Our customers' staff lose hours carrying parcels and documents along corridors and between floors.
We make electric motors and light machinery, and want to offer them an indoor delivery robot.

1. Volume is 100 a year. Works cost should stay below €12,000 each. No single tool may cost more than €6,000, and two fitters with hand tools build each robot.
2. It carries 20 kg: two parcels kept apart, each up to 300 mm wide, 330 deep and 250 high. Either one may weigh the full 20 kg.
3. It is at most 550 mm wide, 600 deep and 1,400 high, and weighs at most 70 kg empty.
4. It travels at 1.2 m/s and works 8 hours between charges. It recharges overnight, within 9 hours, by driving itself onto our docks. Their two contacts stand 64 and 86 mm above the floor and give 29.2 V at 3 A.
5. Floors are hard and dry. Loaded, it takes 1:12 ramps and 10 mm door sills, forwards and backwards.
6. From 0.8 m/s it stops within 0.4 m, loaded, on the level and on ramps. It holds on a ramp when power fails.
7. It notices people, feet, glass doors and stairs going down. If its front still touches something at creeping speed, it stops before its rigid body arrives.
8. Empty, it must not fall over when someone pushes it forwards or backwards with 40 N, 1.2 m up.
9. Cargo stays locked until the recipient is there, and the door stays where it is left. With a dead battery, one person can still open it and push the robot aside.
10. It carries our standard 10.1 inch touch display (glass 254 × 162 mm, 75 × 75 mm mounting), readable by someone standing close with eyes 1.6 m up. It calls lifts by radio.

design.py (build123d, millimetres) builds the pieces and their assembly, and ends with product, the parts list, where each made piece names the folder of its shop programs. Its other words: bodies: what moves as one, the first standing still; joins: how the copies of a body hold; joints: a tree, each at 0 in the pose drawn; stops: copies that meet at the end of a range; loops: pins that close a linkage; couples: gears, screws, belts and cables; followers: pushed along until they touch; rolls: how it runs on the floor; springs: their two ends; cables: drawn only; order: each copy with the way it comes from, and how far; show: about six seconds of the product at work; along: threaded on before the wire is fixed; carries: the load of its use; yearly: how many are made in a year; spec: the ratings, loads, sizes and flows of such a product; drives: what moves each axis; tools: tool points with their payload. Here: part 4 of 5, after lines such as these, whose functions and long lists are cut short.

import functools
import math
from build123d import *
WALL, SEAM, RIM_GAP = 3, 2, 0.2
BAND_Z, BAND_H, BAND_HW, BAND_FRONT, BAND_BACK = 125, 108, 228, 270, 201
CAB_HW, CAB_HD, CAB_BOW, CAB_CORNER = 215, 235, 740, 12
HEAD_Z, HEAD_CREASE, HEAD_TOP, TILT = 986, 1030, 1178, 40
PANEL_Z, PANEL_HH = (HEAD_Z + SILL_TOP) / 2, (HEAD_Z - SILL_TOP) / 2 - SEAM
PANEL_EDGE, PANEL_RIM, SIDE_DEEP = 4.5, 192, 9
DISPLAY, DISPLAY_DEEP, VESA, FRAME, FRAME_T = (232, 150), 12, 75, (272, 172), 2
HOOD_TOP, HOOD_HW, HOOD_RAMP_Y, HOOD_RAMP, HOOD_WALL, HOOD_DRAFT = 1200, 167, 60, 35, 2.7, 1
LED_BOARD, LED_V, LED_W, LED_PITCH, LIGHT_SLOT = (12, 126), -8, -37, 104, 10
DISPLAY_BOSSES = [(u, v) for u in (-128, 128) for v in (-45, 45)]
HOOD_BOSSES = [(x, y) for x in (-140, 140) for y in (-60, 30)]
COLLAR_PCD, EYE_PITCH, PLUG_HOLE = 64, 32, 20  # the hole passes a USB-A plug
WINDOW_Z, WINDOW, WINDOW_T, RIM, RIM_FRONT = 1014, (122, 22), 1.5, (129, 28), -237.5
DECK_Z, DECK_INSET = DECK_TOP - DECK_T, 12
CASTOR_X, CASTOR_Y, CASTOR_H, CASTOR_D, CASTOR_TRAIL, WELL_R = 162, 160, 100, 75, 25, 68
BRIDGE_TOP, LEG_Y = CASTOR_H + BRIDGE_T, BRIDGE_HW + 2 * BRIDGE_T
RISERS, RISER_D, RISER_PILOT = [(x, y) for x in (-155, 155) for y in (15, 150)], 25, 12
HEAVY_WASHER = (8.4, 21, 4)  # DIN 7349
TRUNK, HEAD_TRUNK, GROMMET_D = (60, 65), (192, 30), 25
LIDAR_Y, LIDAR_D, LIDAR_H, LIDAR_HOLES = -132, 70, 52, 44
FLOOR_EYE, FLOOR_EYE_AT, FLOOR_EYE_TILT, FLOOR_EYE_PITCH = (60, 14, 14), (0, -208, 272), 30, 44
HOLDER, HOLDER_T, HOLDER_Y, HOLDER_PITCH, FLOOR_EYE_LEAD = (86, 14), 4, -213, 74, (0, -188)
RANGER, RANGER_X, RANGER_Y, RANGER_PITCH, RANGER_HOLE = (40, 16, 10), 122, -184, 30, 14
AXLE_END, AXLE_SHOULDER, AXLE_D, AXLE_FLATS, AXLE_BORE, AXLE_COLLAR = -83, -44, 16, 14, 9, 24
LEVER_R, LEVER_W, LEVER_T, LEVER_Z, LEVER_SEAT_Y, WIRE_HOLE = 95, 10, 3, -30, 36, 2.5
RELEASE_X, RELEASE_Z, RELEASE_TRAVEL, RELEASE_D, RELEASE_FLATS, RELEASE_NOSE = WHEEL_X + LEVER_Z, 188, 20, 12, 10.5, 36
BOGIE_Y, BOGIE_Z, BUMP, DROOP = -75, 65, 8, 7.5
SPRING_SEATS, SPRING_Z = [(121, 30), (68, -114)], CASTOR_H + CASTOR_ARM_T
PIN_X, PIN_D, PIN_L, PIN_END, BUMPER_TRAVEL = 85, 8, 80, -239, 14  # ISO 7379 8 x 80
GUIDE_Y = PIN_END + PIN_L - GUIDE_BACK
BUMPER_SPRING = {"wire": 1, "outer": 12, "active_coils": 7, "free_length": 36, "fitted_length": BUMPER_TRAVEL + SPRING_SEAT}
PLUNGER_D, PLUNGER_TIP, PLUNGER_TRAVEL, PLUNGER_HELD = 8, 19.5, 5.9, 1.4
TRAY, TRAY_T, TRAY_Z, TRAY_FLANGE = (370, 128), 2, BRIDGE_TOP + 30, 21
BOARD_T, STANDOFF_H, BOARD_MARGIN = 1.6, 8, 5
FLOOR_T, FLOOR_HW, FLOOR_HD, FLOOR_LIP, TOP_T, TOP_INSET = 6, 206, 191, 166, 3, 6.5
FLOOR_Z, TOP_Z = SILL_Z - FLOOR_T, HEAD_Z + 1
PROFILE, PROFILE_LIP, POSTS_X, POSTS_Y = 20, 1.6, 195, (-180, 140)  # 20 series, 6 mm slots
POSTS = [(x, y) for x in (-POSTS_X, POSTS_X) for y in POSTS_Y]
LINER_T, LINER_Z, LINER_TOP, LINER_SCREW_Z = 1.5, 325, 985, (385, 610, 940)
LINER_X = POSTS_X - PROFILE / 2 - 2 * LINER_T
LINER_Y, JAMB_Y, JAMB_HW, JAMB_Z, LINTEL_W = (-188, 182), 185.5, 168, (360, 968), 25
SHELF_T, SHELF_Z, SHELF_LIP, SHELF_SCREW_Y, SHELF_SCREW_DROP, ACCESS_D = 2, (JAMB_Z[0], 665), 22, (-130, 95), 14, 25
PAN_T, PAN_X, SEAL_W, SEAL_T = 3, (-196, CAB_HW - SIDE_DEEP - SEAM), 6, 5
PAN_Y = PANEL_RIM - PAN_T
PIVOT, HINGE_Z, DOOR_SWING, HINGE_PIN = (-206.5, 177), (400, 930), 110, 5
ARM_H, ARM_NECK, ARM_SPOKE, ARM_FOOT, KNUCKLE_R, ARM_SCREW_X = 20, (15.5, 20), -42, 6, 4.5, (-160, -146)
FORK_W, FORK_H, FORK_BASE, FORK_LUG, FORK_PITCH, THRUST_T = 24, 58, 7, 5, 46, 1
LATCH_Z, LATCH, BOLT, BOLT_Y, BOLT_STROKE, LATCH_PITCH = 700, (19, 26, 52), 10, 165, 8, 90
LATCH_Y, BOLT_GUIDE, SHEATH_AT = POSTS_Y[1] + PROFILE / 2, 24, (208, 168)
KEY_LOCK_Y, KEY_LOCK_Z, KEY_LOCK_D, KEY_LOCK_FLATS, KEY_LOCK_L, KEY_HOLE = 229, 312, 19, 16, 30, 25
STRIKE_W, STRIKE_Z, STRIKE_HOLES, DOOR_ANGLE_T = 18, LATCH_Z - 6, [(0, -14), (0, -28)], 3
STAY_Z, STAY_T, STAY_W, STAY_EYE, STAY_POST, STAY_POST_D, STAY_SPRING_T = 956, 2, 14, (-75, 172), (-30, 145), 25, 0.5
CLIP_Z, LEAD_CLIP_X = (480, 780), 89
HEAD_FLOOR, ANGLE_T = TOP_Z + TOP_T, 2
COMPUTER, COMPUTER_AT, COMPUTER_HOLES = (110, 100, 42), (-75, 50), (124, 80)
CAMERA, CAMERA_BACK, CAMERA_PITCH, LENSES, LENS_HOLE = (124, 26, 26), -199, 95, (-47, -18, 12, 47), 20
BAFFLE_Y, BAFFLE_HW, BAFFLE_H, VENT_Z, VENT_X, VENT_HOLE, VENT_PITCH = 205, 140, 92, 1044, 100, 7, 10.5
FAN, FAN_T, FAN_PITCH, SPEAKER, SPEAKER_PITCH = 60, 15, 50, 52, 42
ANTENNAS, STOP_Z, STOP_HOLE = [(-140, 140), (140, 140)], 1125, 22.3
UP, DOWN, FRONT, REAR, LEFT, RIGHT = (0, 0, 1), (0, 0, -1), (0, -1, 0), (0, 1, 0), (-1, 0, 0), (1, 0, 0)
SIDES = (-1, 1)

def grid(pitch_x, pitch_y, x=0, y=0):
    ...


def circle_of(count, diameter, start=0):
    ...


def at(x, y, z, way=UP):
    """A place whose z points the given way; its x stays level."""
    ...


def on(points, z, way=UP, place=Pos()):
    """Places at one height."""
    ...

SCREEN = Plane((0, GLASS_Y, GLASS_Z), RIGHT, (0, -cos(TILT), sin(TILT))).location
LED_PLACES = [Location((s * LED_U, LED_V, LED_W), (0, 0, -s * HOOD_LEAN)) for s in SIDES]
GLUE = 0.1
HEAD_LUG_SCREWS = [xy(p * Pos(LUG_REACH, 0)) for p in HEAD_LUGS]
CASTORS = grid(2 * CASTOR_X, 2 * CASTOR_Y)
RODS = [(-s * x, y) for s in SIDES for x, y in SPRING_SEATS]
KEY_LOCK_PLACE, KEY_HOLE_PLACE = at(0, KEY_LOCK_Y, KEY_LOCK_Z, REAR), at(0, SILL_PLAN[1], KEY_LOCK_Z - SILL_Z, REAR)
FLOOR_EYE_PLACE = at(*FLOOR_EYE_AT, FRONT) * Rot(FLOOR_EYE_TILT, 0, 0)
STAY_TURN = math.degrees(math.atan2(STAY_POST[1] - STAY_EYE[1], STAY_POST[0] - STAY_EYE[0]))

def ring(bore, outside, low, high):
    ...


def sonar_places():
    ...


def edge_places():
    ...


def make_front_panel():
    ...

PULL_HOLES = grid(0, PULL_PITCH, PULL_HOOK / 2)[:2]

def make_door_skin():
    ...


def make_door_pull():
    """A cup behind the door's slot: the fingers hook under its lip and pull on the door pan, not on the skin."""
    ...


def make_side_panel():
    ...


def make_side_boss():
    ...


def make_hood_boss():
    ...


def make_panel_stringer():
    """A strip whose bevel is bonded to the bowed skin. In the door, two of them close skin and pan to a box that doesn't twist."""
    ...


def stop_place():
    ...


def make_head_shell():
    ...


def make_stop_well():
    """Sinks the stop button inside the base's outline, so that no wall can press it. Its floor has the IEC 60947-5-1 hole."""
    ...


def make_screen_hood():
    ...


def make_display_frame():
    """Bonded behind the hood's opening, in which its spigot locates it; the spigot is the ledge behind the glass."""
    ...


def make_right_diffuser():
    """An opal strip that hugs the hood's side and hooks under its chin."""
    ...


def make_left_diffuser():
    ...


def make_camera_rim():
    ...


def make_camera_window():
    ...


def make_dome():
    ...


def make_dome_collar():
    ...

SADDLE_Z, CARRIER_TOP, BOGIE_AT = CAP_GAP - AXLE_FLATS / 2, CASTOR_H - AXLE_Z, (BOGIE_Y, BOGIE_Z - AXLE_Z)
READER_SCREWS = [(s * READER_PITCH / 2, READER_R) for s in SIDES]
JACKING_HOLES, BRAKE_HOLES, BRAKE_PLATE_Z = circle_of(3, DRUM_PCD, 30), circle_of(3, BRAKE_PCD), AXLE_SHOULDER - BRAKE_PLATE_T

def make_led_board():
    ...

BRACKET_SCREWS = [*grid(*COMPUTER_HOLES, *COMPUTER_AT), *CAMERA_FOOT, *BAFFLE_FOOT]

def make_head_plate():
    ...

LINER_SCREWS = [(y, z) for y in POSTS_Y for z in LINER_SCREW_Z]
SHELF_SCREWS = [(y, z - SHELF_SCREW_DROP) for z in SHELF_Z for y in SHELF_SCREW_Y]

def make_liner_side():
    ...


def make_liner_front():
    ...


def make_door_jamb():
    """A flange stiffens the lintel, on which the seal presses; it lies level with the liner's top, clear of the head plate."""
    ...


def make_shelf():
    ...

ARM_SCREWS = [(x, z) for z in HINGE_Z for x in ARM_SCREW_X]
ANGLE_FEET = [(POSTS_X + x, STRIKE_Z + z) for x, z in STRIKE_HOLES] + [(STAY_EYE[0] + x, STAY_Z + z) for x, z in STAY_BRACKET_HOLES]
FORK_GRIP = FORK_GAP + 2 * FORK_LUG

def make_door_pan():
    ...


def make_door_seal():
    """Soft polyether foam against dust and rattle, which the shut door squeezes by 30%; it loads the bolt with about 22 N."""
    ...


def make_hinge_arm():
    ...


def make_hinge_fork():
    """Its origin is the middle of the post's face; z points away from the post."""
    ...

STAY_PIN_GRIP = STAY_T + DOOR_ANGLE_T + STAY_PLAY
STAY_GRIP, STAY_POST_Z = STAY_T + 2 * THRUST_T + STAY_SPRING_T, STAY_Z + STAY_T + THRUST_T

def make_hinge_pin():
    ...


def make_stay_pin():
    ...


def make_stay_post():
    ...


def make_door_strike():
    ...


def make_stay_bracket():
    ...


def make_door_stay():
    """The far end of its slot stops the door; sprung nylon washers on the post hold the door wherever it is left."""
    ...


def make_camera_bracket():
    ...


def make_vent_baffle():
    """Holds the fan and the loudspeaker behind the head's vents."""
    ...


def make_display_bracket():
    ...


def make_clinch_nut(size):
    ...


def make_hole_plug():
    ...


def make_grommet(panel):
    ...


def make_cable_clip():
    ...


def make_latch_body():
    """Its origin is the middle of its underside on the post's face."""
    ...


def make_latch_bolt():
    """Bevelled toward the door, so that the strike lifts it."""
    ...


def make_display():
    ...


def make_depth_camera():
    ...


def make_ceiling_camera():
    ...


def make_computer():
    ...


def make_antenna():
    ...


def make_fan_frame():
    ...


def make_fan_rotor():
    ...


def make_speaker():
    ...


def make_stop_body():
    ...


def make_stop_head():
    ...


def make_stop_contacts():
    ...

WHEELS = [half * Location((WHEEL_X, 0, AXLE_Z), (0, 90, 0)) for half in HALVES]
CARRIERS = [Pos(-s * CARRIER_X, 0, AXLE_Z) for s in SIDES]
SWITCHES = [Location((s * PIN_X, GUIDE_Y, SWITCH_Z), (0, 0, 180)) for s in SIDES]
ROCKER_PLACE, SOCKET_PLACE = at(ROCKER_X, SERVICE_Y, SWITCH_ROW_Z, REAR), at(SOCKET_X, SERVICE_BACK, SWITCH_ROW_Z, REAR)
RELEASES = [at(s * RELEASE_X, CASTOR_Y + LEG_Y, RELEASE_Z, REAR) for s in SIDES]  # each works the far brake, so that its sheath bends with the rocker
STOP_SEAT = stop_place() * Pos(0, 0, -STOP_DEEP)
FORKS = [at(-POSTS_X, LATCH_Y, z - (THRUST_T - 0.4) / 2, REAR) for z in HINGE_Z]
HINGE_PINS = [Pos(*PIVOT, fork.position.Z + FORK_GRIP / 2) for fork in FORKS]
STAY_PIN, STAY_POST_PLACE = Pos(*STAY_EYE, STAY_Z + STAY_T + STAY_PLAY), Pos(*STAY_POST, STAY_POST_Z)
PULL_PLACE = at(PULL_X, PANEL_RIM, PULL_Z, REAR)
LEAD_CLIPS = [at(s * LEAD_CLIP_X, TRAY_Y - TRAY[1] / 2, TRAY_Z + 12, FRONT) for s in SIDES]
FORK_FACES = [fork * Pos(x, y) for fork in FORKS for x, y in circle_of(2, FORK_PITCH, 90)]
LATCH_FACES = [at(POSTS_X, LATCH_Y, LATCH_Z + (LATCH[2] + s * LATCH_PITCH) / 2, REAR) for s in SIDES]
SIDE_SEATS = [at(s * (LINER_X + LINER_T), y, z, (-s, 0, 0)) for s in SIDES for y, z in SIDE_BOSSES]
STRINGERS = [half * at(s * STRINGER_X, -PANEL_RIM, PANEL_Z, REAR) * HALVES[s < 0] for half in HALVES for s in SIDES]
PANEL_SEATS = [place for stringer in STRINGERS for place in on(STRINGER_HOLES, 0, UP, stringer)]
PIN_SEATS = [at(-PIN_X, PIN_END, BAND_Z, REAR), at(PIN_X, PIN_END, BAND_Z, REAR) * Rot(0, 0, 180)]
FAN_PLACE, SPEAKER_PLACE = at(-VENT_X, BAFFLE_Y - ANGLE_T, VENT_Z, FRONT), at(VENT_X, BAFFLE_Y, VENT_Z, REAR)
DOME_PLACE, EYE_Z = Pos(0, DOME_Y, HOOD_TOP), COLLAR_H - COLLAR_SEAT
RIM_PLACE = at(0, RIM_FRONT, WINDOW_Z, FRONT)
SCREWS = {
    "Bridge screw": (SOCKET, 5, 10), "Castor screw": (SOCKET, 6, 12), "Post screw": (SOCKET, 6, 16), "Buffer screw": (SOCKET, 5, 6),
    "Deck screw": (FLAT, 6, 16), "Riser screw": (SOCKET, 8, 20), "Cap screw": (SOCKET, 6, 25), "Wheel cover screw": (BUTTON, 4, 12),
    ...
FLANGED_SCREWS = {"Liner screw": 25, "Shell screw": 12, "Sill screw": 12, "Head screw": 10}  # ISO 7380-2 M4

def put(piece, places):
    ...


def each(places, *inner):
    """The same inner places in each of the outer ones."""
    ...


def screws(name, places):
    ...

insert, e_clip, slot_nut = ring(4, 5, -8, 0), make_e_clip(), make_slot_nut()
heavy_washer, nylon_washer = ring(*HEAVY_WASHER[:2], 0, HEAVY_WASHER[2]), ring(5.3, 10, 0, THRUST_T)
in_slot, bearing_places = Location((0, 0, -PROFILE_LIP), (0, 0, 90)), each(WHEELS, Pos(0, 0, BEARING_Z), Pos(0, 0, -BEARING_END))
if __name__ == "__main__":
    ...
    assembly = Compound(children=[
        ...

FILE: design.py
        *put(slot_nut, each(FORK_FACES + LATCH_FACES, in_slot)),  # Slot nut
        *put(make_liner_side(), [at(x, 0, LINER_Z, RIGHT) for x in (-LINER_X - LINER_T, LINER_X)]),  # Liner side
        Pos(0, -PANEL_RIM, LINER_Z) * make_liner_front(),  # Liner front-1
        Location((0, JAMB_Y, LINER_Z), (0, 0, 180)) * make_door_jamb(),  # Door jamb-1
        *put(make_clinch_nut(4), [at(s * LINER_X, y, z, (-s, 0, 0)) for s in SIDES for y, z in LINER_SCREWS]),  # Liner nut
        *screws("Liner screw", [at(s * (POSTS_X + PROFILE / 2), y, z, (s, 0, 0)) for s in SIDES for y, z in LINER_SCREWS]),  # Liner screw
        *put(make_shelf(), [Pos(0, sum(LINER_Y) / 2, z) for z in SHELF_Z]),  # Shelf
        *put(make_clinch_nut(4), [at(s * (LINER_X - SHELF_T), y, z, (-s, 0, 0)) for y, z in SHELF_SCREWS for s in SIDES]),  # Shelf nut
        *screws("Shelf screw", [at(s * (LINER_X + LINER_T), y, z, (s, 0, 0)) for y, z in SHELF_SCREWS for s in SIDES]),  # Shelf screw
        *put(make_hole_plug(), [place for z in SHELF_Z for place in on(RISERS, z)]),  # Shelf plug
        *put(make_cable_clip(), [at(LINER_X + LINER_T, HEAD_TRUNK[1], z, RIGHT) for z in CLIP_Z] + LEAD_CLIPS),  # Cable clip
        at(0, -PANEL_RIM, PANEL_Z, FRONT) * make_front_panel(),  # Front panel-1
        *put(make_side_panel(), [at(s * (CAB_HW - SIDE_DEEP), 0, PANEL_Z, (s, 0, 0)) for s in SIDES]),  # Side panel
        *put(make_side_boss(), SIDE_SEATS),  # Side boss
        *put(make_panel_stringer(), STRINGERS),  # Panel stringer
        *put(insert, SIDE_SEATS + PANEL_SEATS),  # Skin insert
        *screws("Skin screw", each(SIDE_SEATS + PANEL_SEATS[:4], Pos(0, 0, LINER_T)) + each(PANEL_SEATS[4:], Pos(0, 0, PAN_T))),  # Skin screw

        *put(make_hinge_fork(), FORKS),  # Hinge fork
        *screws("Fork screw", each(FORK_FACES, Pos(0, 0, FORK_BASE))),  # Fork screw
        *put(make_hinge_arm(), [Pos(*PIVOT, z) for z in HINGE_Z]),  # Hinge arm
        *screws("Arm screw", [at(x, PAN_Y, z, FRONT) for x, z in ARM_SCREWS]),  # Arm screw
        *put(nylon_washer, [Pos(*PIVOT, z - ARM_H / 2 - THRUST_T) for z in HINGE_Z]),  # Thrust washer
        *put(make_hinge_pin(), HINGE_PINS),  # Hinge pin
        at(0, PANEL_RIM, PANEL_Z, FRONT) * make_door_pan(),  # Door pan-1
        at(0, PANEL_RIM, PANEL_Z, REAR) * make_door_skin(),  # Door skin-1
        at(0, PAN_Y, sum(JAMB_Z) / 2, FRONT) * make_door_seal(),  # Door seal-1
        Pos(POSTS_X, PAN_Y, STRIKE_Z) * make_door_strike(),  # Door strike-1
        Pos(STAY_EYE[0], PAN_Y, STAY_Z) * make_stay_bracket(),  # Stay bracket-1
        PULL_PLACE * make_door_pull(),  # Door pull-1
        *put(insert, on(PULL_HOLES, 0, DOWN, PULL_PLACE)),  # Pull insert
        *screws("Pull screw", on(PULL_HOLES, -PAN_T, DOWN, PULL_PLACE)),  # Pull screw
        *put(make_clinch_nut(4), [at(x, PANEL_RIM, z, REAR) for x, z in ANGLE_FEET]),  # Angle nut
        *screws("Angle screw", [at(x, PAN_Y - DOOR_ANGLE_T, z, FRONT) for x, z in ANGLE_FEET]),  # Angle screw
        Location((*STAY_EYE, STAY_Z), (0, 0, STAY_TURN)) * make_door_stay(),  # Door stay-1
        STAY_PIN * make_stay_pin(),  # Stay pin-1
        STAY_POST_PLACE * make_stay_post(),  # Stay post-1
        Pos(*STAY_POST, HEAD_FLOOR) * heavy_washer,  # Stay post washer-1
        *screws("Stay post screw", on([STAY_POST], HEAD_FLOOR + HEAVY_WASHER[2])),  # Stay post screw
        *put(nylon_washer, [Pos(*STAY_POST, z) for z in (STAY_Z + STAY_T, STAY_Z - THRUST_T)]),  # Friction washer
        STAY_POST_PLACE * Pos(0, 0, -STAY_GRIP) * ring(5.3, 10, 0, STAY_SPRING_T),  # Stay spring washer-1
        *put(e_clip, [*each(HINGE_PINS, Pos(0, 0, -FORK_GRIP - 0.925)), STAY_PIN * Pos(0, 0, -STAY_PIN_GRIP - 0.925), STAY_POST_PLACE * Pos(0, 0, -STAY_GRIP - 0.925)]),  # E-clip
        Pos(POSTS_X, LATCH_Y, LATCH_Z) * make_latch_body(),  # Latch-1
        Pos(POSTS_X, BOLT_Y, LATCH_Z) * make_latch_bolt(),  # Latch bolt-1
        *put(ring(4.3, 9, 0, 0.8), each(LATCH_FACES, Pos(0, 0, 2))),  # Latch washer
        *screws("Latch screw", each(LATCH_FACES, Pos(0, 0, 2.8))),  # Latch screw

        Pos(0, 0, TOP_Z) * make_head_plate(),  # Head plate-1
        *screws("Head plate screw", on(POSTS, HEAD_FLOOR)),  # Head plate screw
        Pos(*HEAD_TRUNK, TOP_Z) * make_grommet(TOP_T),  # Head grommet-1
        Pos(*COMPUTER_AT, HEAD_FLOOR) * make_computer(),  # Computer-1
        *put(make_antenna(), on(ANTENNAS, HEAD_FLOOR)),  # Antenna
        Pos(0, CAMERA_BACK, HEAD_FLOOR) * make_camera_bracket(),  # Camera bracket-1
        at(0, CAMERA_BACK, WINDOW_Z, FRONT) * make_depth_camera(),  # Depth camera-1
        Location((0, BAFFLE_Y, HEAD_FLOOR), (0, 0, 180)) * make_vent_baffle(),  # Vent baffle-1
        *screws("Bracket screw", on(BRACKET_SCREWS, HEAD_FLOOR + ANGLE_T)),  # Bracket screw
        *screws("Camera screw", on(circle_of(2, CAMERA_PITCH), 0, UP, at(0, CAMERA_BACK + ANGLE_T, WINDOW_Z, REAR))),  # Camera screw
        *put(make_clinch_nut(4), on(grid(FAN_PITCH, FAN_PITCH), -ANGLE_T, DOWN, FAN_PLACE)),  # Fan nut
        *put(make_clinch_nut(3), on(grid(SPEAKER_PITCH, SPEAKER_PITCH), -ANGLE_T, DOWN, SPEAKER_PLACE)),  # Speaker nut
        FAN_PLACE * make_fan_frame(),  # Fan-1
        FAN_PLACE * make_fan_rotor(),  # Fan rotor-1
        *screws("Fan screw", on(grid(FAN_PITCH, FAN_PITCH), FAN_T, UP, FAN_PLACE)),  # Fan screw
        SPEAKER_PLACE * make_speaker(),  # Loudspeaker-1
        *screws("Speaker screw", on(grid(SPEAKER_PITCH, SPEAKER_PITCH), 1.5, UP, SPEAKER_PLACE)),  # Speaker screw

        Pos(0, 0, HEAD_Z) * make_head_shell(),  # Head shell-1
        *screws("Head screw", on(HEAD_LUG_SCREWS, TOP_Z, DOWN) + on(HOOD_BOSSES, HEAD_TOP - WALL, DOWN)),  # Head screw
        SCREEN * make_screen_hood(),  # Screen hood-1
        *put(make_hood_boss(), on(HOOD_BOSSES, HEAD_TOP, DOWN)),  # Hood boss
        SCREEN * make_display_frame(),  # Display frame-1
        *put(insert, on(HOOD_BOSSES, HEAD_TOP, DOWN) + on(DISPLAY_BOSSES, -DISPLAY_DEEP, DOWN, SCREEN)),  # Hood insert
        SCREEN * make_display(),  # Display-1
        SCREEN * Pos(0, 0, -DISPLAY_DEEP) * make_display_bracket(),  # Display bracket-1
        *screws("Display screw", on(DISPLAY_BOSSES, -DISPLAY_DEEP - ANGLE_T, DOWN, SCREEN)),  # Display screw
        *screws("VESA screw", on(grid(VESA, VESA), -DISPLAY_DEEP - ANGLE_T, DOWN, SCREEN)),  # VESA screw
        SCREEN * make_left_diffuser(),  # Left diffuser-1
        SCREEN * make_right_diffuser(),  # Right diffuser-1
        *put(make_led_board(), each([SCREEN], *each(LED_PLACES, Pos(0, 0, -BOARD_T)))),  # LED board
        *screws("LED screw", each([SCREEN], *each(LED_PLACES, *on(circle_of(2, LED_PITCH, 90), -BOARD_T, DOWN)))),  # LED screw
        RIM_PLACE * make_camera_rim(),  # Camera rim-1
        RIM_PLACE * Pos(0, 0, -0.8) * make_camera_window(),  # Camera window-1
        DOME_PLACE * make_dome_collar(),  # Dome collar-1
        *screws("Collar screw", on(circle_of(3, COLLAR_PCD, 90), -HOOD_WALL, DOWN, DOME_PLACE)),  # Collar screw
        DOME_PLACE * Pos(0, 0, EYE_Z) * make_ceiling_camera(),  # Ceiling camera-1
        *screws("Eye screw", on(circle_of(2, EYE_PITCH), 0, DOWN, DOME_PLACE) + on(circle_of(2, FLOOR_EYE_PITCH), -HOLDER_T, DOWN, FLOOR_EYE_PLACE)),  # Eye screw
        DOME_PLACE * Pos(0, 0, EYE_Z + GLUE - RIM_GAP) * make_dome(),  # Dome-1
        stop_place() * make_stop_well(),  # Stop well-1
        STOP_SEAT * make_stop_body(),  # Stop button-1
        STOP_SEAT * make_stop_head(),  # Stop button head-1
        STOP_SEAT * ring(22, 29, -WALL - 6, -WALL),  # Stop button nut-1
        STOP_SEAT * make_stop_contacts(),  # Stop button contacts-1
    ])


# The product


def made(folder, material, finish):
    return {"folder": folder, "material": material, "finish": finish}


def bought(name, material, finish, grams, *threads):
    return {"bought": name, "material": material, "finish": finish, "grams": grams, **({"threads": list(threads)} if threads else {})}


def thread(d, pitch, start, end, male=False):
    return {"male": male, "d": d, "pitch": pitch, "from": list(start), "to": list(end)}


def tapped(d, pitch, points, z0, z1):
    return [thread(d, pitch, (x, y, z0), (x, y, z1)) for x, y in points]


def some(name, first, last=None):
    """The copies of a piece from first to last; with one number, all up to it."""
    return [f"{name}-{k}" for k in (range(first, last + 1) if last else range(1, first + 1))]


def nth(name, k, count=1):
    """The k-th set, from 0, of a piece that comes in sets."""
    return some(name, k * count + 1, (k + 1) * count)


def step(copies, way=None, travel=40):
    copies = [copies] if isinstance(copies, str) else copies
    return {"put": copies, **({"from": [round(v, 4) for v in way], "travel": travel} if way else {})}


def through(copies, *moves):
    """A step whose way in has corners; the moves lead from the place outward."""
    return {"put": copies, "path": [[round(v * travel, 2) for v in way] for way, travel in moves]}


def group(name, steps, way=None, travel=40):
    """What is built aside, and then its own step."""
    return [{"group": name, "steps": steps}, step("@" + name, way, travel)]


def pairs(firsts, seconds, kind):
    seconds = [seconds] * len(firsts) if isinstance(seconds, str) else seconds
    return [[a, b, kind] for a, b in zip(firsts, seconds)]


def point(place):
    return [round(v, 3) for v in place.position]


def way_of(place):
    return tuple(round(v, 4) for v in place.z_axis.direction)


def against(way):
    return tuple(-v for v in way)


WHITE, BLACK, ALU, ZINC = "#ebe8e0 plastic", "black plastic", "aluminium", "zinc steel"
STEEL, FREE_STEEL, SHEET, BAR, PLATE = "mild steel S235", "free-cutting steel 11SMnPb30", "steel DC01", "aluminium 6061-T6", "aluminium 5052-H32"
MOTOR = "frameless outer-rotor torque motor 120 x 22, 24 V 150 W, 5 N m rated, 12 N m peak, Hall sensors"
ENCODER = "magnetic encoder ring 44 x 56 and reader, 4096 steps, 5 V"
CASTOR = "swivel castor, top plate 77 x 67 for M6, 75 x 25 polyurethane, trail 25, 75 kg"
HOLDING_BRAKE = "slim spring-applied ring brake 115 x 54 x 19, 6 N m, 24 V 15 W, with release lever and lever switch"
LIMIT_SWITCH = "snap-action limit switch 49 x 22 x 17.5, sprung plunger with 5.5 mm overtravel, make contact, 6 A"
PULL_KNOB = "turn-to-lock pull control for a 12 mm double-D hole, 20 mm stroke, with knob and sheathed pull cable"
KEY_LOCK = "emergency release lock for a 19 x 16 double-D hole, with key and sheathed pull cable"
ROCKER = "snap-in on-off switch with a round rocker for a 20 mm hole, 6 A"
GX16 = "round metal charging socket for a 16 mm hole, three keyed pins, 7 A"
LOCK = "gear-motor bolt lock 12 V 0.6 A, 40 N, sprung bevelled bolt, 8 mm stroke, door sensor, seat for a release cable"
AXIAL_FAN = "axial fan 60 x 60 x 15, 12 V, 28 m3/h"
STOP = "latching emergency stop switch for a 22 mm hole, mushroom head 40, two break contacts"

pieces = {
    "Bottom plate": made("bottom_plate", STEEL, "black paint"),
    "Castor bridge": made("castor_bridge", STEEL, ZINC),
    "Deck post": made("deck_post", BAR, ALU),
    "Deck": made("deck", PLATE, ALU),
    "Riser": made("riser", FREE_STEEL, ZINC),
    "Axle": made("axle", "steel C45", "steel"),
    "Stator hub": made("stator_hub", BAR, ALU),
    "Wheel drum": made("wheel_drum", BAR, ALU),
    "Wheel cover": made("wheel_cover", BAR, ALU),
    "Tyre": made("tyre", "rubber NR", "black rubber"),
    "Brake plate": made("brake_plate", STEEL, ZINC),
    "Wheel carrier": made("wheel_carrier", BAR, ALU),
    "Axle cap": made("axle_cap", STEEL, ZINC),
    "Guide rod": made("guide_rod", FREE_STEEL, ZINC),
    "Travel buffer": made("travel_buffer", "rubber NBR", "black rubber"),
    "Wheel spring": made("wheel_spring", "spring steel", "steel"),
    "Battery guard": made("battery_guard", SHEET, ZINC),
    "Electronics tray": made("electronics_tray", PLATE, ALU),
    "Power board": made("power_board", "FR4", "green"),
    "Driver board": made("driver_board", "FR4", "green"),
    "Head board": made("head_board", "FR4", "green"),
    "LED board": made("led_board", "FR4", "white"),
    "Bumper band": made("bumper_band", "ABS", WHITE),
    "Bumper block": made("bumper_block", "PA12", "white plastic"),
    "Bumper guide": made("bumper_guide", "acetal (POM)", BLACK),
    "Bumper spring": made("bumper_spring", "spring steel", "steel"),
    "Service panel": made("service_panel", "PA12", "dark grey plastic"),
    "Dock contact": made("dock_contact", "brass C260", "nickel"),
    "Lidar plate": made("lidar_plate", PLATE, "black paint"),
    "Front shell": made("front_shell", "ABS", WHITE),
    "Rear shell": made("rear_shell", "ABS", WHITE),
    "Shell lug": made("shell_lug", "ABS", WHITE),
    "Top cover": made("top_cover", "ABS", WHITE),
    "Dark pane": made("dark_pane", "acrylic", "#3c3836 plastic"),
    "Skirt": made("skirt", "rubber EPDM", "black rubber"),
    "Skirt strip": made("skirt_strip", SHEET, ZINC),
    "Neck cover": made("neck_cover", "ABS", WHITE),
    "Cabinet floor": made("cabinet_floor", PLATE, "black paint"),
    "Sill": made("sill", "ABS", WHITE),
    "Camera holder": made("camera_holder", "PA12", BLACK),
    "Cabinet post": made("cabinet_post", "aluminium 6063-T6", ALU),
    "Liner side": made("liner_side", PLATE, ALU),
    "Liner front": made("liner_front", PLATE, ALU),
    "Door jamb": made("door_jamb", PLATE, ALU),
    "Shelf": made("shelf", PLATE, ALU),
    "Front panel": made("front_panel", "ABS", WHITE),
    "Side panel": made("side_panel", "ABS", WHITE),
    "Side boss": made("side_boss", "ABS", WHITE),
    "Panel stringer": made("panel_stringer", "ABS", WHITE),
    "Hinge fork": made("hinge_fork", BAR, ALU),
    "Hinge arm": made("hinge_arm", BAR, ALU),
    "Hinge pin": made("hinge_pin", "stainless steel 303", "stainless steel"),
    "Door pan": made("door_pan", PLATE, ALU),
    "Door skin": made("door_skin", "ABS", WHITE),
    "Door pull": made("door_pull", "PA12", "dark grey plastic"),
    "Door seal": made("door_seal", "foam", "black foam"),
    "Door strike": made("door_strike", STEEL, ZINC),
    "Stay bracket": made("stay_bracket", STEEL, ZINC),
    "Door stay": made("door_stay", SHEET, ZINC),
    "Stay pin": made("stay_pin", "stainless steel 303", "stainless steel"),
    "Stay post": made("stay_post", "stainless steel 303", "stainless steel"),
    "Head plate": made("head_plate", PLATE, ALU),
    "Camera bracket": made("camera_bracket", SHEET, ZINC),
    "Vent baffle": made("vent_baffle", SHEET, ZINC),
    "Head shell": made("head_shell", "ABS", WHITE),
    "Screen hood": made("screen_hood", "ABS", "#f2f0ea plastic"),
    "Hood boss": made("hood_boss", "ABS", WHITE),
    "Display frame": made("display_frame", "PA12", BLACK),
    "Stop well": made("stop_well", "PA12", "yellow plastic"),
    "Display bracket": made("display_bracket", SHEET, ZINC),
    "Left diffuser": made("left_diffuser", "resin", "#4cc4ee plastic"),
    "Right diffuser": made("right_diffuser", "resin", "#4cc4ee plastic"),
    "Camera rim": made("camera_rim", "PA12", "grey plastic"),
    "Camera window": made("camera_window", "acrylic", BLACK),
    "Dome collar": made("dome_collar", BAR, "black anodised aluminium"),
    "Dome": made("dome", "PC", "clear"),
    "Castor arm": made("castor_arm", STEEL, ZINC),
    "Pivot post": made("pivot_post", BAR, ALU),
    "Pivot pin": made("pivot_pin", "steel C45", "chrome"),
    "Deck pillar": made("deck_pillar", BAR, ALU),
    "Bumper stand": made("bumper_stand", STEEL, ZINC),
    "Switch flag": made("switch_flag", SHEET, ZINC),
    "Lock bracket": made("lock_bracket", SHEET, ZINC),
    "Droop rod": made("droop_rod", FREE_STEEL, ZINC),

    **{name: {"bought": f"{standard} {'M' * (standard != 'TAPPING')}{size}x{length}"} for name, (standard, size, length) in SCREWS.items()},
    **{name: bought(f"flanged button head screw M4 x {length}, ISO 7380-2, 10.9", "alloy steel 10.9", "blackened steel" if name == "Sill screw" else ZINC,
                    round(0.8 + 0.09 * length, 1), thread(4, 0.7, (0, 0, 0), (0, 0, -length), True)) for name, length in FLANGED_SCREWS.items()},
    "Holder screw": {"bought": "ISO7380 M4x10", "finish": "blackened steel"},
    "Lidar screw": {"bought": "ISO10642 M3x8", "finish": "blackened steel"},
    **{name: {"bought": "INSERT M4x8"} for name in ("Shell insert", "Skin insert", "Hood insert", "Pull insert")},
    "Bumper insert": {"bought": "INSERT M6x12"},
    "Latch washer": {"bought": "ISO7089 M4"},
    "Stay spring washer": {"bought": "DIN137 M5"},
    **{name: {"bought": "NYLON M5"} for name in ("Thrust washer", "Friction washer")},
    **{name: {"bought": "ISO4032 M3"} for name in ("Contact nut", "Terminal nut")},
    **{name: {"bought": f"CLINCH M{size}"} for name, size in (("Castor nut", 6), ("Tray nut", 4), ("Liner nut", 4), ("Shelf nut", 4), ("Angle nut", 4), ("Fan nut", 4), ("Speaker nut", 3))},
    "Board stand-off": {"bought": "STANDOFF M3x8"},
    "E-clip": {"bought": "DIN6799 4"},
    "Bearing inner ring": {"bought": "BEARING 6203"},
    "Bearing outer ring": {"bought": "BEARING 6203"},
    "Tray stand-off": bought("hexagon stand-off M4 x 30, male and female", "brass", "nickel", 9, thread(4, 0.7, (0, 0, TRAY_Z - BRIDGE_TOP), (0, 0, 6)), thread(4, 0.7, (0, 0, 0), (0, 0, -6), True)),
    "Slot nut": bought("slot nut with sprung ball for profile 20, slot 6, M4, steel", "mild steel", ZINC, 2.6, thread(4, 0.7, (0, 0, 1.3), (0, 0, -3.1))),
    "Shelf plug": bought("hole plug 25 mm, flat head 30, panel 0.8 to 3.2", "pa66", "grey plastic", 1.9),
    "Bumper pin": bought("shoulder screw 8 x 80, M6, ISO 7379, 12.9", "alloy steel 12.9", "blackened steel", 39, thread(6, 1, (0, 0, -2.6), (0, 0, -11), True)),
    **{name: bought("heavy washer DIN 7349, 8.4 x 21 x 4", "mild steel", ZINC, 9) for name in ("Riser washer", "Stay post washer", "Pivot washer")},
    "Lead bush": bought("flanged cable bush 8.2 x 9 x 10, nylon", "pa6", "white plastic", 0.2),
    "Skirt spacer": bought("spacer sleeve 4.3 x 7 x 13, aluminium", "aluminium", ALU, 0.9),
    "Lead potting": bought("neutral-cure silicone sealant, 0.5 ml", "silicone", "black rubber", 0.5),
    "Key": bought("parallel key DIN 6885 A 6 x 6 x 14", "steel C45", "steel", 3.6),
    "Bush": bought("flanged plain bush 20 x 23 x 16.5, flange 30, plastic", "filled pa6 with solid lubricant", "dark grey plastic", 3.1),
    "Wave washer": {**bought("wave spring washer for bearing 6203, 39.6 x 33.2 x 0.5, 70 N", "spring steel", "bright steel", 1.4), "flexible": True},
    "Shaft seal": bought("rotary shaft seal 17 x 30 x 7, type A, nbr", "rubber", "black rubber", 7.4),
    "Trunk grommet": bought("rubber grommet for a 25 mm hole, 25 x 19, 6 mm panel", "rubber", "black rubber", 4),
    "Head grommet": bought("rubber grommet for a 25 mm hole, 25 x 19, 3 mm panel", "rubber", "black rubber", 3),
    "Cable clip": bought("self-adhesive mount with cable tie, for bundles to 20 mm", "pa6", "white plastic", 2),
    "Ring terminal": bought("insulated ring terminal M3, 1.5 mm2", "tinned copper", "tin", 1),
    "Foam pad": bought("self-adhesive EPDM foam pad 90 x 40 x 6", "foam", "black foam", 3),
    "Stator": bought(MOTOR, "electrical steel and copper", "copper", 920),
    "Rotor": bought(MOTOR, "steel and neodymium magnets", "steel", 380),
    "Brake": bought(HOLDING_BRAKE, "steel and copper", "blackened steel", 980, *tapped(4, 0.7, BRAKE_HOLES, AXLE_SHOULDER, AXLE_SHOULDER + 10)),
    "Brake disc": bought(HOLDING_BRAKE, "friction lining on steel", "dark grey plastic", 45),
    "Brake lever": bought(HOLDING_BRAKE, ZINC, ZINC, 42),
    "Encoder ring": bought(ENCODER, "bonded ferrite on steel", BLACK, 10),
    "Encoder reader": bought(ENCODER, "pbt", BLACK, 6, *tapped(3, 0.5, READER_SCREWS, 0, -8)),
    "Castor plate": bought(CASTOR, ZINC, ZINC, 153),
    "Castor fork": bought(CASTOR, ZINC, ZINC, 194),
    "Castor wheel": bought(CASTOR, "rubber", "dark grey plastic", 87),
    "Battery": bought("LiFePO4 battery pack 25.6 V 20 Ah, 40 A, with BMS protection and thermistor", "lithium cells in a case", "blue plastic", 4300),
    "Battery plug": bought("keyed right-angle battery plug, two poles, 60 A", "pa6 and brass", "yellow plastic", 14),
    "Bumper switch": bought(LIMIT_SWITCH, "pbt", BLACK, 36),
    "Bumper switch plunger": bought(LIMIT_SWITCH, "stainless steel 304", "stainless steel", 5),
    "Brake release": bought(PULL_KNOB, "nickel brass", "nickel", 42, thread(RELEASE_D, 1, (0, 0, 0), (0, 0, -12), True)),
    "Brake release knob": bought(PULL_KNOB, "pa6 on a steel stem", "red plastic", 14),
    "Brake release nut": bought(PULL_KNOB, "nickel brass", "nickel", 4.6, thread(RELEASE_D, 1, (0, 0, 0), (0, 0, 4))),
    "Power switch": bought(ROCKER, "pa6", BLACK, 4),
    "Power switch rocker": bought(ROCKER, "pc", BLACK, 1.6),
    "Charging socket": bought(GX16, "zinc alloy", "nickel", 12, thread(16, 1, (0, 0, 0), (0, 0, 11.5), True)),
    "Charging socket nut": bought(GX16, "brass", "nickel", 1.4, thread(16, 1, (0, 0, 0), (0, 0, 2))),
    "Lidar": bought("2D lidar 360 degrees, 25 m, USB 5 V 2.5 W", "pc", BLACK, 190, *tapped(3, 0.5, grid(LIDAR_HOLES, LIDAR_HOLES), 0, 7)),
    "Ultrasonic sensor": bought("snap-in ultrasonic sensor 22 mm, 12 V 0.2 W, CAN", "abs", BLACK, 14),
    "Edge sensor": bought("snap-in laser range sensor 22 mm, looking square to its axis, 3 degree beam, 0.02 to 0.5 m, 20 Hz, 12 V 0.1 W, CAN", "abs", BLACK, 16),
    "Ultrasonic ranger": bought("ultrasonic ranger with two 11 mm transducers, 0.05 to 2.5 m, 12 V 0.2 W, CAN", "abs", BLACK, 16, *tapped(3, 0.5, circle_of(2, RANGER_PITCH), 0, -6)),
    "Latch": bought(LOCK, ZINC, ZINC, 130),
    "Latch bolt": bought(LOCK, "steel", "stainless steel", 27),
    "Key lock": bought(KEY_LOCK, "zinc alloy", "chrome", 30, thread(KEY_LOCK_D, 1, (0, 0, 0), (0, 0, -20), True)),
    "Key lock core": bought(KEY_LOCK, "zinc alloy", "nickel", 16),
    "Key lock nut": bought(KEY_LOCK, ZINC, ZINC, 3.2, thread(KEY_LOCK_D, 1, (0, 0, 0), (0, 0, 3))),
    "Computer": bought("embedded computer 12 V 20 W with heat sink and fan, Wi-Fi, LTE, 920 MHz, IMU, CAN", "aluminium", "black paint", 620),
    "Antenna": bought("self-adhesive stub antenna 104 mm, 0.7 to 5.8 GHz", "abs", BLACK, 35),
    "Depth camera": bought("stereo depth camera 124 x 26 x 26, USB 5 V 3 W", "aluminium", ALU, 116, *tapped(4, 0.7, circle_of(2, CAMERA_PITCH), 0, 6)),
    "Floor camera": bought("time-of-flight depth camera 60 x 14 x 14, 80 x 60 degrees, USB 5 V 1.5 W", "aluminium", "black paint", 22, *tapped(3, 0.5, circle_of(2, FLOOR_EYE_PITCH), 0, 6)),

    "Ceiling camera": bought("wide-angle camera module 44 mm, USB 5 V 1 W", "aluminium", ALU, 30, *tapped(3, 0.5, circle_of(2, EYE_PITCH), 0, 6)),
    "Display": bought("10.1 inch touch display 1280 x 800, 12 V 6 W, VESA 75", "steel and pc", BLACK, 560, *tapped(4, 0.7, grid(VESA, VESA), -DISPLAY_DEEP, 6 - DISPLAY_DEEP)),
    "Fan": bought(AXIAL_FAN, "pbt", BLACK, 24),
    "Fan rotor": bought(AXIAL_FAN, "pbt", "dark grey plastic", 17),
    "Loudspeaker": bought("square-framed voice loudspeaker 52 mm, 4 ohm, 3 W", ZINC, "black paint", 106),
    "Stop button": bought(STOP, "pa6", "yellow plastic", 14, thread(22, 1.5, (0, 0, -13), (0, 0, -0.5), True)),
    "Stop button head": bought(STOP, "pa6", "red plastic", 14),
    "Stop button nut": bought(STOP, "pa6", "grey plastic", 4, thread(22, 1.5, (0, 0, -WALL - 6), (0, 0, -WALL))),
    "Stop button contacts": bought(STOP, "pa6", "grey plastic", 28),
}

bodies = {"frame": ["Bottom plate-1"]}
joints, stops, springs, drives, followers, couples, joins, wheel_steps = [], [], [], [], [], [], [], []
LEVER_TURN = math.degrees(RELEASE_TRAVEL / LEVER_R)

for k, (side, out) in enumerate((("right", RIGHT), ("left", LEFT))):
    (axle,), (hub,), (stator,), (drum,), (cover,), (carrier,) = (nth(name, k) for name in ("Axle", "Stator hub", "Stator", "Wheel drum", "Wheel cover", "Wheel carrier"))
    (rotor,), (tyre,), (encoder,), (seal,), (brake,), (disc,), (plate,) = (nth(name, k) for name in ("Rotor", "Tyre", "Encoder ring", "Shaft seal", "Brake", "Brake disc", "Brake plate"))
    (lever,), (release,), (knob,), (arm,), (post,), (pin,) = (nth(name, k) for name in ("Brake lever", "Brake release", "Brake release knob", "Castor arm", "Pivot post", "Pivot pin"))
    inner, outer, bushes, buffers = (nth(name, k, 2) for name in ("Bearing inner ring", "Bearing outer ring", "Bush", "Travel buffer"))
    rods, inward = nth("Guide rod", k) + nth("Droop rod", k), against(out)
    bodies[f"{side} carrier"] = [carrier, axle, hub, stator, *inner, *bushes, *nth("Key", k), *nth("Encoder reader", k), *nth("Reader screw", k, 2),
                                 *nth("Lead potting", k), *nth("Lead bush", k), *nth("Axle cap", k), *nth("Cap screw", k, 4), brake, plate, *nth("Brake screw", k, 3),
                                 arm, *nth("Carrier screw", k, 4), *buffers, *nth("Buffer screw", k, 2)]
    bodies[f"{side} brake lever"], bodies[f"{side} release knob"] = [lever], [knob]
    bodies[f"{side} wheel"] = [drum, cover, rotor, tyre, encoder, seal, disc, *outer, *nth("Wave washer", k), *nth("Wheel cover screw", k, 6)]
    joints += [{"name": f"{side} suspension", "type": "hinge", "on": "frame", "moves": f"{side} carrier", "at": point(CARRIERS[k] * Pos(0, *BOGIE_AT)), "axis": list(RIGHT), "range": [-DROOP, BUMP]},
               {"name": f"{side} wheel", "type": "hinge", "on": f"{side} carrier", "moves": f"{side} wheel", "at": point(WHEELS[k]), "axis": list(RIGHT)},
               {"name": f"{side} brake lever", "type": "hinge", "on": f"{side} carrier", "moves": f"{side} brake lever", "at": point(WHEELS[k] * Pos(0, 0, LEVER_Z)), "axis": list(LEFT),
                "range": [0, LEVER_TURN]},
               # A quarter turn locks the knob where it is drawn to
               {"name": f"{side} brake release", "type": "slide", "on": "frame", "moves": f"{side} release knob", "at": point(RELEASES[k]), "axis": list(REAR), "range": [0, RELEASE_TRAVEL],
                "holds_by": [release, knob]}]
    couples += [{"follows": f"{side} brake lever", "drive": f"{side} brake release", "ratio": LEVER_TURN / RELEASE_TRAVEL, "cable": True}]
    stops += [{"joint": f"{side} suspension", "at": angle, "between": [buffer, rod]} for angle, buffer, rod in zip((BUMP, -DROOP), buffers, rods)]
    springs += [{"copy": copy, "from": ["frame", [x, y, DECK_Z]], "to": [f"{side} carrier", [x, y, SPRING_Z]]} for copy, (x, y) in zip(nth("Wheel spring", k, 2), RODS[2 * k:])]
    drives += [{"joint": f"{side} wheel", "by": [stator, rotor], "rated": 5, "peak": 12, "speed": 834, "brake": True}]
    joins += [[hub, axle, "glue"], [plate, axle, "glue"], *pairs(nth("Lead potting", k) + nth("Lead bush", k), axle, "glue"),
              [stator, hub, "glue"], [rotor, drum, "glue"], [tyre, drum, "glue"], [encoder, cover, "glue"], [seal, cover, "press"],
              *pairs(outer, [drum, cover], "glue"),  # the wave washer preloads the pair while the retaining compound cures
              *pairs(inner, axle, "press"), *pairs(bushes, carrier, "press"), *pairs(buffers, arm, "glue")]
    wheel_steps += group(f"{side} rocker", [
        step(carrier), step(bushes[0], LEFT, 20), step(bushes[1], RIGHT, 20), step(pin, out, 65), step(post, inward, 25), step(nth("Pivot washer", k), inward, 10), step(nth("Pivot screw", k), inward, 25),
        step(arm, UP, 20), step(nth("Carrier screw", k, 4), UP, 25), step(nth("Buffer screw", k, 2), UP, 10), step(buffers, UP, 15)], UP, 130)
    wheel_steps += [step(nth("Post screw", k + 3, 2), DOWN, 25), *group(f"{side} hub wheel", [
        step(axle), step(nth("Key", k), UP, 15), step(nth("Lead bush", k), inward, 15),
        *group(f"{side} stator", [step(hub), step(stator, inward), step(nth("Encoder reader", k), inward, 25), step(nth("Reader screw", k, 2), out, 25)], out, 50),
        {"put": nth("Lead potting", k), "in_place": "poured"}, step([inner[0], outer[0]], out, 20), step([inner[1], outer[1]], inward, 65),
        *group(f"{side} drum", [step(drum), step(rotor, inward), step(tyre, inward, 50), step(nth("Wave washer", k), inward, 55)], out, 60),
        *group(f"{side} cover", [step(cover), step(encoder, out, 10), step(seal, inward, 15)], inward, 65),
        step(nth("Wheel cover screw", k, 6), inward, 20),
        *group(f"{side} brake", [step([brake, disc, lever]), step(plate, inward, 10), step(nth("Brake screw", k, 3), inward, 20)], inward, 65)], DOWN, 190), step(nth("Axle cap", k), DOWN, 80), step(nth("Cap screw", k, 4), DOWN, 100)]

for k, (x, y) in enumerate(CASTORS, 1):
    bodies[f"castor fork {k}"], bodies[f"castor wheel {k}"] = [f"Castor fork-{k}"], [f"Castor wheel-{k}"]
    joints += [{"name": f"castor swivel {k}", "type": "hinge", "on": "frame", "moves": f"castor fork {k}", "at": [x, y, CASTOR_H], "axis": list(UP)},
               {"name": f"castor wheel {k}", "type": "hinge", "on": f"castor fork {k}", "moves": f"castor wheel {k}", "at": [x, y + CASTOR_TRAIL, CASTOR_D / 2], "axis": list(RIGHT)}]

for k, (side, place) in enumerate(zip(("left", "right"), SWITCHES), 1):
    seat = point(PIN_SEATS[k - 1])
    bodies[f"{side} switch plunger"] = [f"Bumper switch plunger-{k}"]
    joints += [{"name": f"{side} bumper switch", "type": "slide", "on": "frame", "moves": f"{side} switch plunger", "at": point(place), "axis": list(FRONT),
                "range": [-PLUNGER_HELD, PLUNGER_TRAVEL - PLUNGER_HELD]}]
    followers += [{"joint": f"{side} bumper switch", "between": [f"Bumper switch plunger-{k}", f"Switch flag-{k}"], "toward": -1}]
    springs += [{"copy": f"Bumper spring-{k}", "from": ["frame", [seat[0], PIN_END + BUMPER_SPRING["fitted_length"], BAND_Z]], "to": ["bumper", seat]}]

bodies.update({
    "bumper": ["Bumper band-1", *some("Bumper block", 2), *some("Bumper insert", 2), *some("Bumper pin", 2), *some("Switch flag", 2)],
    "door": ["Door pan-1", "Door skin-1", "Door seal-1", "Door strike-1", "Stay bracket-1", "Stay pin-1", "E-clip-3", *some("Hinge arm", 2), *some("Arm screw", 4),
             *some("Angle screw", 4), *some("Angle nut", 4), "Door pull-1", *some("Pull insert", 2), *some("Pull screw", 2),
             *some("Panel stringer", 3, 4), *some("Skin insert", 17, 20), *some("Skin screw", 17, 20)],
    "stay": ["Door stay-1"], "latch bolt": ["Latch bolt-1"], "fan rotor": ["Fan rotor-1"], "rocker": ["Power switch rocker-1"], "stop head": ["Stop button head-1"],
    "key core": ["Key lock core-1"],
})
joints += [
    # The band also skews by up to 3.8 degrees when one end is struck
    {"name": "bumper", "type": "slide", "on": "frame", "moves": "bumper", "at": [0, GUIDE_Y, BAND_Z], "axis": list(REAR), "range": [0, BUMPER_TRAVEL]},
    {"name": "latch", "type": "slide", "on": "frame", "moves": "latch bolt", "at": [POSTS_X, BOLT_Y, LATCH_Z], "axis": list(UP), "range": [0, BOLT_STROKE]},
    {"name": "door", "type": "hinge", "on": "frame", "moves": "door", "at": [*PIVOT, PANEL_Z], "axis": list(UP), "range": [0, DOOR_SWING], "after": {"latch": BOLT_STROKE},
     "holds_by": ["Latch bolt-1", "Door strike-1"]},
    {"name": "stay", "type": "hinge", "on": "door", "moves": "stay", "at": [*STAY_EYE, STAY_Z], "axis": list(UP)},
    {"name": "fan", "type": "hinge", "on": "frame", "moves": "fan rotor", "at": point(FAN_PLACE), "axis": list(FRONT)},
    {"name": "power switch", "type": "hinge", "on": "frame", "moves": "rocker", "at": point(ROCKER_PLACE), "axis": list(RIGHT), "range": [0, 20]},
    {"name": "key lock", "type": "hinge", "on": "frame", "moves": "key core", "at": point(KEY_LOCK_PLACE), "axis": list(REAR), "range": [0, 90]},
    # The stop button latches in and is turned to let go
    {"name": "stop button", "type": "slide", "on": "frame", "moves": "stop head", "at": point(STOP_SEAT), "axis": against(way_of(stop_place())), "range": [0, 5]},
]
stops += [
    {"joint": "bumper", "at": 0, "between": ["Bumper pin-1", "Bumper guide-1"]},
    {"joint": "bumper", "at": BUMPER_TRAVEL, "between": ["Switch flag-1", "Bumper guide-1"]},
    {"joint": "door", "at": 0, "between": ["Door seal-1", "Door jamb-1"]},
    {"joint": "door", "at": DOOR_SWING, "between": ["Door stay-1", "Stay post-1"]},
]
drives += [{"joint": "latch", "by": ["Latch-1", "Latch bolt-1"], "rated": 40, "peak": 60, "speed": 16, "brake": False}]

joins += [
    *pairs(some("Shell lug", 24), 4 * ["Front shell-1"] + 4 * ["Rear shell-1"] + 8 * ["Sill-1"] + 8 * ["Head shell-1"], "glue"), *pairs(some("Bumper block", 2), "Bumper band-1", "glue"),
    *pairs(some("Side boss", 6), "Side panel-1", "glue"), *pairs(some("Side boss", 7, 12), "Side panel-2", "glue"),
    *pairs(some("Panel stringer", 2), "Front panel-1", "glue"), *pairs(some("Panel stringer", 3, 4), "Door skin-1", "glue"), *pairs(some("Panel stringer", 3, 4), "Door pan-1", "glue"),
    *pairs(some("Shell insert", 24), some("Shell lug", 24), "press"), *pairs(some("Hood insert", 8), some("Hood boss", 4) + 4 * ["Display frame-1"], "press"),
    *pairs([*some("Hood boss", 4), "Display frame-1"], "Screen hood-1", "glue"),
    *pairs(some("Skin insert", 20), some("Side boss", 12) + sorted(2 * some("Panel stringer", 4)), "press"),
    *pairs(some("Bumper insert", 2), some("Bumper block", 2), "press"), *pairs(some("Pull insert", 2), "Door pull-1", "press"),
    *pairs(some("Castor nut", 16), 4 * ["Bumper stand-1"] + 4 * ["Castor bridge-1"] + 4 * ["Bumper stand-1"] + 4 * ["Castor bridge-2"], "press"), *pairs(some("Angle nut", 4), "Door pan-1", "press"),
    *pairs(some("Liner nut", 12), sorted(6 * some("Liner side", 2)), "press"), *pairs(some("Tray nut", 2), "Electronics tray-1", "press"),
    *pairs(some("Fan nut", 4) + some("Speaker nut", 4), "Vent baffle-1", "press"),
    *pairs(some("Board stand-off", 14), "Electronics tray-1", "press"), *pairs(some("Board stand-off", 15, 18), "Head plate-1", "press"),
    *pairs(some("Shelf nut", 4), "Shelf-1", "press"), *pairs(some("Shelf nut", 5, 8), "Shelf-2", "press"), *pairs(some("Shelf plug", 8), sorted(4 * some("Shelf", 2)), "snap"),
    *pairs(some("E-clip", 4), [*some("Hinge pin", 2), "Stay pin-1", "Stay post-1"], "snap"),
    *pairs(some("Dark pane", 2), "Deck-1", "glue"), *pairs(some("Antenna", 2), "Head plate-1", "glue"),
    *pairs(some("Cable clip", 4), 2 * ["Liner side-2"] + 2 * ["Electronics tray-1"], "glue"),
    *pairs(["Left diffuser-1", "Right diffuser-1", "Camera rim-1", "Stop well-1"], "Head shell-1", "glue"), *pairs(some("Ultrasonic sensor", 2), "Rear shell-1", "snap"),
    *pairs(some("Edge sensor", 2), "Rear shell-1", "snap"),
    *pairs([*some("Trunk grommet", 3), "Head grommet-1"], ["Deck-1", *2 * ["Cabinet floor-1"], "Head plate-1"], "snap"),
    ["Foam pad-1", "Battery guard-1", "glue"], ["Door seal-1", "Door pan-1", "glue"], ["Camera window-1", "Camera rim-1", "glue"], ["Dome-1", "Dome collar-1", "glue"],
    ["Power switch-1", "Service panel-1", "snap"], ["Battery plug-1", "Battery-1", "press"],
]


def with_inserts(holders, inserts, mouth, way):
    """The steps that melt inserts into lugs or bosses, from their mouth's side, and bring these to their places."""
    count = len(inserts) // len(holders)
    return [s for k, holder in enumerate(holders) for s in group(holder.lower(), [step(holder), step(inserts[k * count:(k + 1) * count], mouth, 12)], way, 30)]


def lugs(first, last):
    return with_inserts(some("Shell lug", first, last), some("Shell insert", first, last), DOWN, DOWN)


def liner_side(k, out):
    return group(f"liner side {k + 1}", [step(nth("Liner side", k)), step(nth("Liner nut", k, 6), against(out), 10)], out)


def side_bosses(k, out):
    return [*with_inserts(nth("Side boss", k, 6), nth("Skin insert", k, 6), against(out), out), through(nth("Skin screw", k, 6), (against(out), 40), (REAR, 380))]


def stringers(k, out):
    """The k-th pair: on the liner's front and on the door pan."""
    return [*with_inserts(nth("Panel stringer", k, 2), nth("Skin insert", k + 3, 4), against(out), out), step(nth("Skin screw", k + 3, 4), against(out), 15)]


OUTWARD, STOP_WAY, EYE_WAY = (way_of(place) for place in (SCREEN, stop_place(), FLOOR_EYE_PLACE))
INWARD = against(OUTWARD)
# The deep skins get their lugs on the bench, where each joint is seen and clamped, and are then screwed down through slots, with shims in their seams.
# Bosses, blocks and stringers are fixed to the frame first; the shallow skins are bonded onto them, and come off again by their screws.
order = [
    step("Bottom plate-1"),
    *[s for k in (0, 1) for s in group(f"bridge {k + 1}", [step(nth("Castor bridge", k)), step(nth("Castor nut", 2 * k + 1, 4), UP, 10)], UP)],
    *group("stand", [step("Bumper stand-1"), step(some("Castor nut", 4) + some("Castor nut", 9, 12), UP, 10), step(some("Deck post", 3, 4), UP), step(some("Post screw", 3, 4), DOWN, 70)], UP),
    step(some("Bridge screw", 12), UP, 20),
    step(some("Deck post", 2), UP), step(some("Post screw", 2), DOWN, 70), step(some("Deck pillar", 2), UP), step(some("Post screw", 5, 6), DOWN, 25),
    *[s for k in range(4) for s in (step([*nth("Castor plate", k), *nth("Castor fork", k), *nth("Castor wheel", k)], DOWN, 70), step(nth("Castor screw", k, 4), DOWN, 100))],
    *group("guard", [step("Battery guard-1"), step("Foam pad-1", REAR, 180)], UP, 100), step(some("Guard screw", 4), UP, 20),
    *wheel_steps,
    step(some("Tray stand-off", 4), UP, 15),
    *group("tray", [step("Electronics tray-1"), step(some("Board stand-off", 14), DOWN, 15), step(some("Tray nut", 2), FRONT, 10), step(some("Cable clip", 3, 4), FRONT, 10)], UP, 100),
    step(some("Tray screw", 4), UP, 15),
    step(["Power board-1", *some("Driver board", 2)], UP, 90), step(some("Board screw", 14), UP, 15),
    *[step([f"Brake release-{k}", f"Brake release knob-{k}"], REAR, 45) for k in (1, 2)], step(some("Brake release nut", 2), FRONT, 45),
    *[s for k in (0, 1) for s in group(f"bumper guide {k + 1}", [
        step(nth("Bumper block", k)), step(nth("Bumper insert", k), REAR, 15), step(nth("Switch flag", k), REAR, 10), step(nth("Bumper spring", k), REAR, 60),
        step(nth("Bumper guide", k), REAR, 60), step(nth("Bumper pin", k), REAR, PIN_L + 20)], UP)],
    *[step([f"Bumper switch-{k}", f"Bumper switch plunger-{k}"], way, 40) for k, way in ((1, LEFT), (2, RIGHT))], step(some("Guide screw", 4), UP, 60),
    step(some("Wheel spring", 4), UP, 20),
    *group("deck", [step("Deck-1"), step(some("Riser", 4), UP), step(some("Riser screw", 4), DOWN, 25), step("Trunk grommet-1", UP, 15),
                    step(some("Guide rod", 2) + some("Droop rod", 2), DOWN, 20), step(some("Deck screw", 11, 14), UP, 20)], UP, 90),
    step(some("Deck screw", 10), UP, 20),
    *group("lidar", [step("Lidar plate-1"), step("Lidar-1", UP), step(some("Lidar screw", 4), DOWN, 15)], UP), step(some("Lidar screw", 5, 8), UP, 15),
    *group("front shell", [step("Front shell-1"), *lugs(1, 4)], FRONT, 280), step("Bumper band-1", FRONT, 100),
    *group("rear shell", [step("Rear shell-1"), *lugs(5, 8), *[step(f"Ultrasonic sensor-{k}", way_of(place), 25) for k, place in enumerate(sonar_places(), 1)],
                         *[step(f"Edge sensor-{k}", way_of(place), 25) for k, place in enumerate(edge_places(), 1)]], REAR, 280),
    step(some("Shell screw", 8), DOWN, 20),
    step("Top cover-1", UP, 90), step(some("Cover screw", 4), UP, 15), step(some("Dark pane", 2), UP, 10),
    step(some("Skirt", 2), DOWN, 45), step(some("Skirt spacer", 14), DOWN, 20), step(some("Skirt strip", 2), DOWN, 30), step(some("Skirt screw", 14), DOWN, 30),
    *group("cabinet", [
        step("Shelf-1"), step(some("Shelf nut", 4)[::2], RIGHT, 10), step(some("Shelf nut", 4)[1::2], LEFT, 10), *liner_side(0, LEFT), *liner_side(1, RIGHT),
        *group("middle shelf", [step("Shelf-2"), step(some("Shelf nut", 5, 8)[::2], RIGHT, 10), step(some("Shelf nut", 5, 8)[1::2], LEFT, 10)], REAR, 380),
        step(some("Shelf screw", 8)[::2], LEFT, 15), step(some("Shelf screw", 8)[1::2], RIGHT, 15), step(some("Cable clip", 2), RIGHT, 10),
        *group("liner front", [step("Liner front-1"), *stringers(0, FRONT)], FRONT), step("Door jamb-1", REAR, 70),
        *[s for k, out in enumerate((LEFT, RIGHT)) for s in (step(nth("Cabinet post", k, 2), out), step(nth("Liner screw", k, 6), out, 30), *side_bosses(k, out))],
        *group("cabinet floor", [
            step("Cabinet floor-1"), step(some("Trunk grommet", 2, 3), UP, 15), step(some("Ultrasonic ranger", 2), DOWN, 15), step(some("Ranger screw", 4), UP, 15),
            *group("key lock", [step("Lock bracket-1"), step(["Key lock-1", "Key lock core-1"], REAR), step("Key lock nut-1", FRONT, 35)], UP), step(some("Lock screw", 2), UP, 40),
            *group("floor camera", [step("Camera holder-1"), step("Floor camera-1", EYE_WAY, 20), step(some("Eye screw", 3, 4), against(EYE_WAY), 12)], DOWN), step(some("Holder screw", 2), DOWN, 30),
            *group("sill", [step("Sill-1"), *lugs(9, 16)], UP, 50), step(some("Sill screw", 8), DOWN, 20)], DOWN, 70),
        step(some("Floor screw", 4), DOWN, 20), step("Neck cover-1", DOWN), step(some("Cover screw", 5, 8), DOWN, 70)], UP, 80),
    step(some("Riser washer", 4), UP, 710), step(some("Riser screw", 5, 8), UP, 730),
    *[through(nth("Shelf plug", k, 2), (UP, 15), (inward, 30), (REAR, 250)) for k, inward in enumerate(2 * (RIGHT, LEFT))],
    *[step(f"Slot nut-{k}", UP, 620) for k in (2, 1, 4, 3, 5, 6)],
    step(some("Hinge fork", 2), REAR, 60), step(some("Fork screw", 4), REAR, 50), step(["Latch-1", "Latch bolt-1"], REAR, 60),
    step(some("Latch washer", 2), REAR, 50), step(some("Latch screw", 2), REAR, 50),
    step("Front panel-1", FRONT),
    step(some("Thrust washer", 2), REAR, 20),
    *group("door", [step("Door pan-1"), step(some("Angle nut", 4), REAR, 10), *group("pull", [step("Door pull-1"), step(some("Pull insert", 2), FRONT, 12)], REAR),
                    step(some("Pull screw", 2), FRONT, 15), step(some("Hinge arm", 2), LEFT, 80), step(some("Arm screw", 4), FRONT, 15), step(["Door strike-1", "Stay bracket-1"], FRONT),
                    step(some("Angle screw", 4), FRONT, 45), step("Door seal-1", FRONT, 50), step("Door stay-1", UP, 5), step("Stay pin-1", UP, 12), step("E-clip-3", LEFT, 12),
                    *stringers(1, REAR), step("Door skin-1", REAR, 50)])[:1],
    {**step("@door", REAR, 130), "aside": {"Latch bolt-1": [0, 0, BOLT_STROKE]}},
    step(some("Hinge pin", 2), UP, 40), step(some("E-clip", 2), LEFT, 15), step("Friction washer-1", UP, 40), step("Stay post-1", UP, 40),
    *[through([washer], (DOWN, 10), (FRONT, 60), (UP, 80)) for washer in ("Friction washer-2", "Stay spring washer-1")], step("E-clip-4", LEFT, 12),
    *group("head plate", [step("Head plate-1"), step(some("Board stand-off", 15, 18), DOWN, 15), step("Head grommet-1", UP, 15)], UP, 50),
    step(some("Head plate screw", 4), UP, 20), step("Stay post washer-1", UP, 10), step("Stay post screw-1", UP, 25),
    step(["Computer-1", "Head board-1", *some("Antenna", 2)], UP), step(some("Board screw", 15, 18), UP, 15),
    *group("depth camera", [step("Camera bracket-1"), step("Depth camera-1", FRONT), step(some("Camera screw", 2), REAR, 15)], UP),
    *group("baffle", [step("Vent baffle-1"), step(some("Fan nut", 4), REAR, 10), step(some("Speaker nut", 4), FRONT, 10),
                      step(["Fan-1", "Fan rotor-1"], FRONT), step(some("Fan screw", 4), FRONT, 25), step("Loudspeaker-1", REAR), step(some("Speaker screw", 4), REAR, 10)], UP),
    step(some("Bracket screw", 8), UP, 15),
    *group("head", [
        step("Head shell-1"), *lugs(17, 24), *with_inserts(some("Hood boss", 4), some("Hood insert", 4), DOWN, UP), step(some("Head screw", 9, 12), DOWN, 15),
        *group("hood", [step("Screen hood-1"), *with_inserts(["Display frame-1"], some("Hood insert", 5, 8), INWARD, INWARD), step("Display-1", OUTWARD, 20),
                        step("Display bracket-1", INWARD, 30), step([*some("Display screw", 4), *some("VESA screw", 4)], INWARD, 12),
                        *group("dome", [step("Dome collar-1"), step("Ceiling camera-1", UP), step(some("Eye screw", 2), DOWN, 12), step("Dome-1", UP)], UP),
                        step(some("Collar screw", 3), DOWN, 12)], OUTWARD, 50),
        step(["Left diffuser-1", "Right diffuser-1"], OUTWARD), through(some("LED board", 2), (INWARD, 15), (REAR, 138), (DOWN, 170)), step(some("LED screw", 4), INWARD, 12),
        step("Camera rim-1", FRONT, 15), step("Camera window-1", FRONT, 10), step("Stop well-1", STOP_WAY, 30),
        step(["Stop button-1", "Stop button head-1"], STOP_WAY, 40), step("Stop button nut-1", against(STOP_WAY), 15), step("Stop button contacts-1", against(STOP_WAY), 15)], UP, 130),
    *[through(nth("Head screw", k, 4), (DOWN, 20), (out, 50)) for k, out in enumerate((LEFT, RIGHT))], step("Side panel-1", LEFT), step("Side panel-2", RIGHT),
    step("Battery-1", REAR, 350), step("Battery plug-1", REAR, 50),
    *group("service panel", [step("Service panel-1"), step(some("Dock contact", 2), REAR, 10), step(some("Contact screw", 4), REAR, 20),
                             step(some("Contact nut", 4), FRONT, 50), step(some("Ring terminal", 2), FRONT, 50), step(some("Terminal nut", 2), FRONT, 50),
                             step(["Power switch-1", "Power switch rocker-1"], REAR, 30), step("Charging socket-1", FRONT, 60), step("Charging socket nut-1", REAR, 15)], REAR, 60),
    step(some("Service screw", 4), REAR, 55),
]
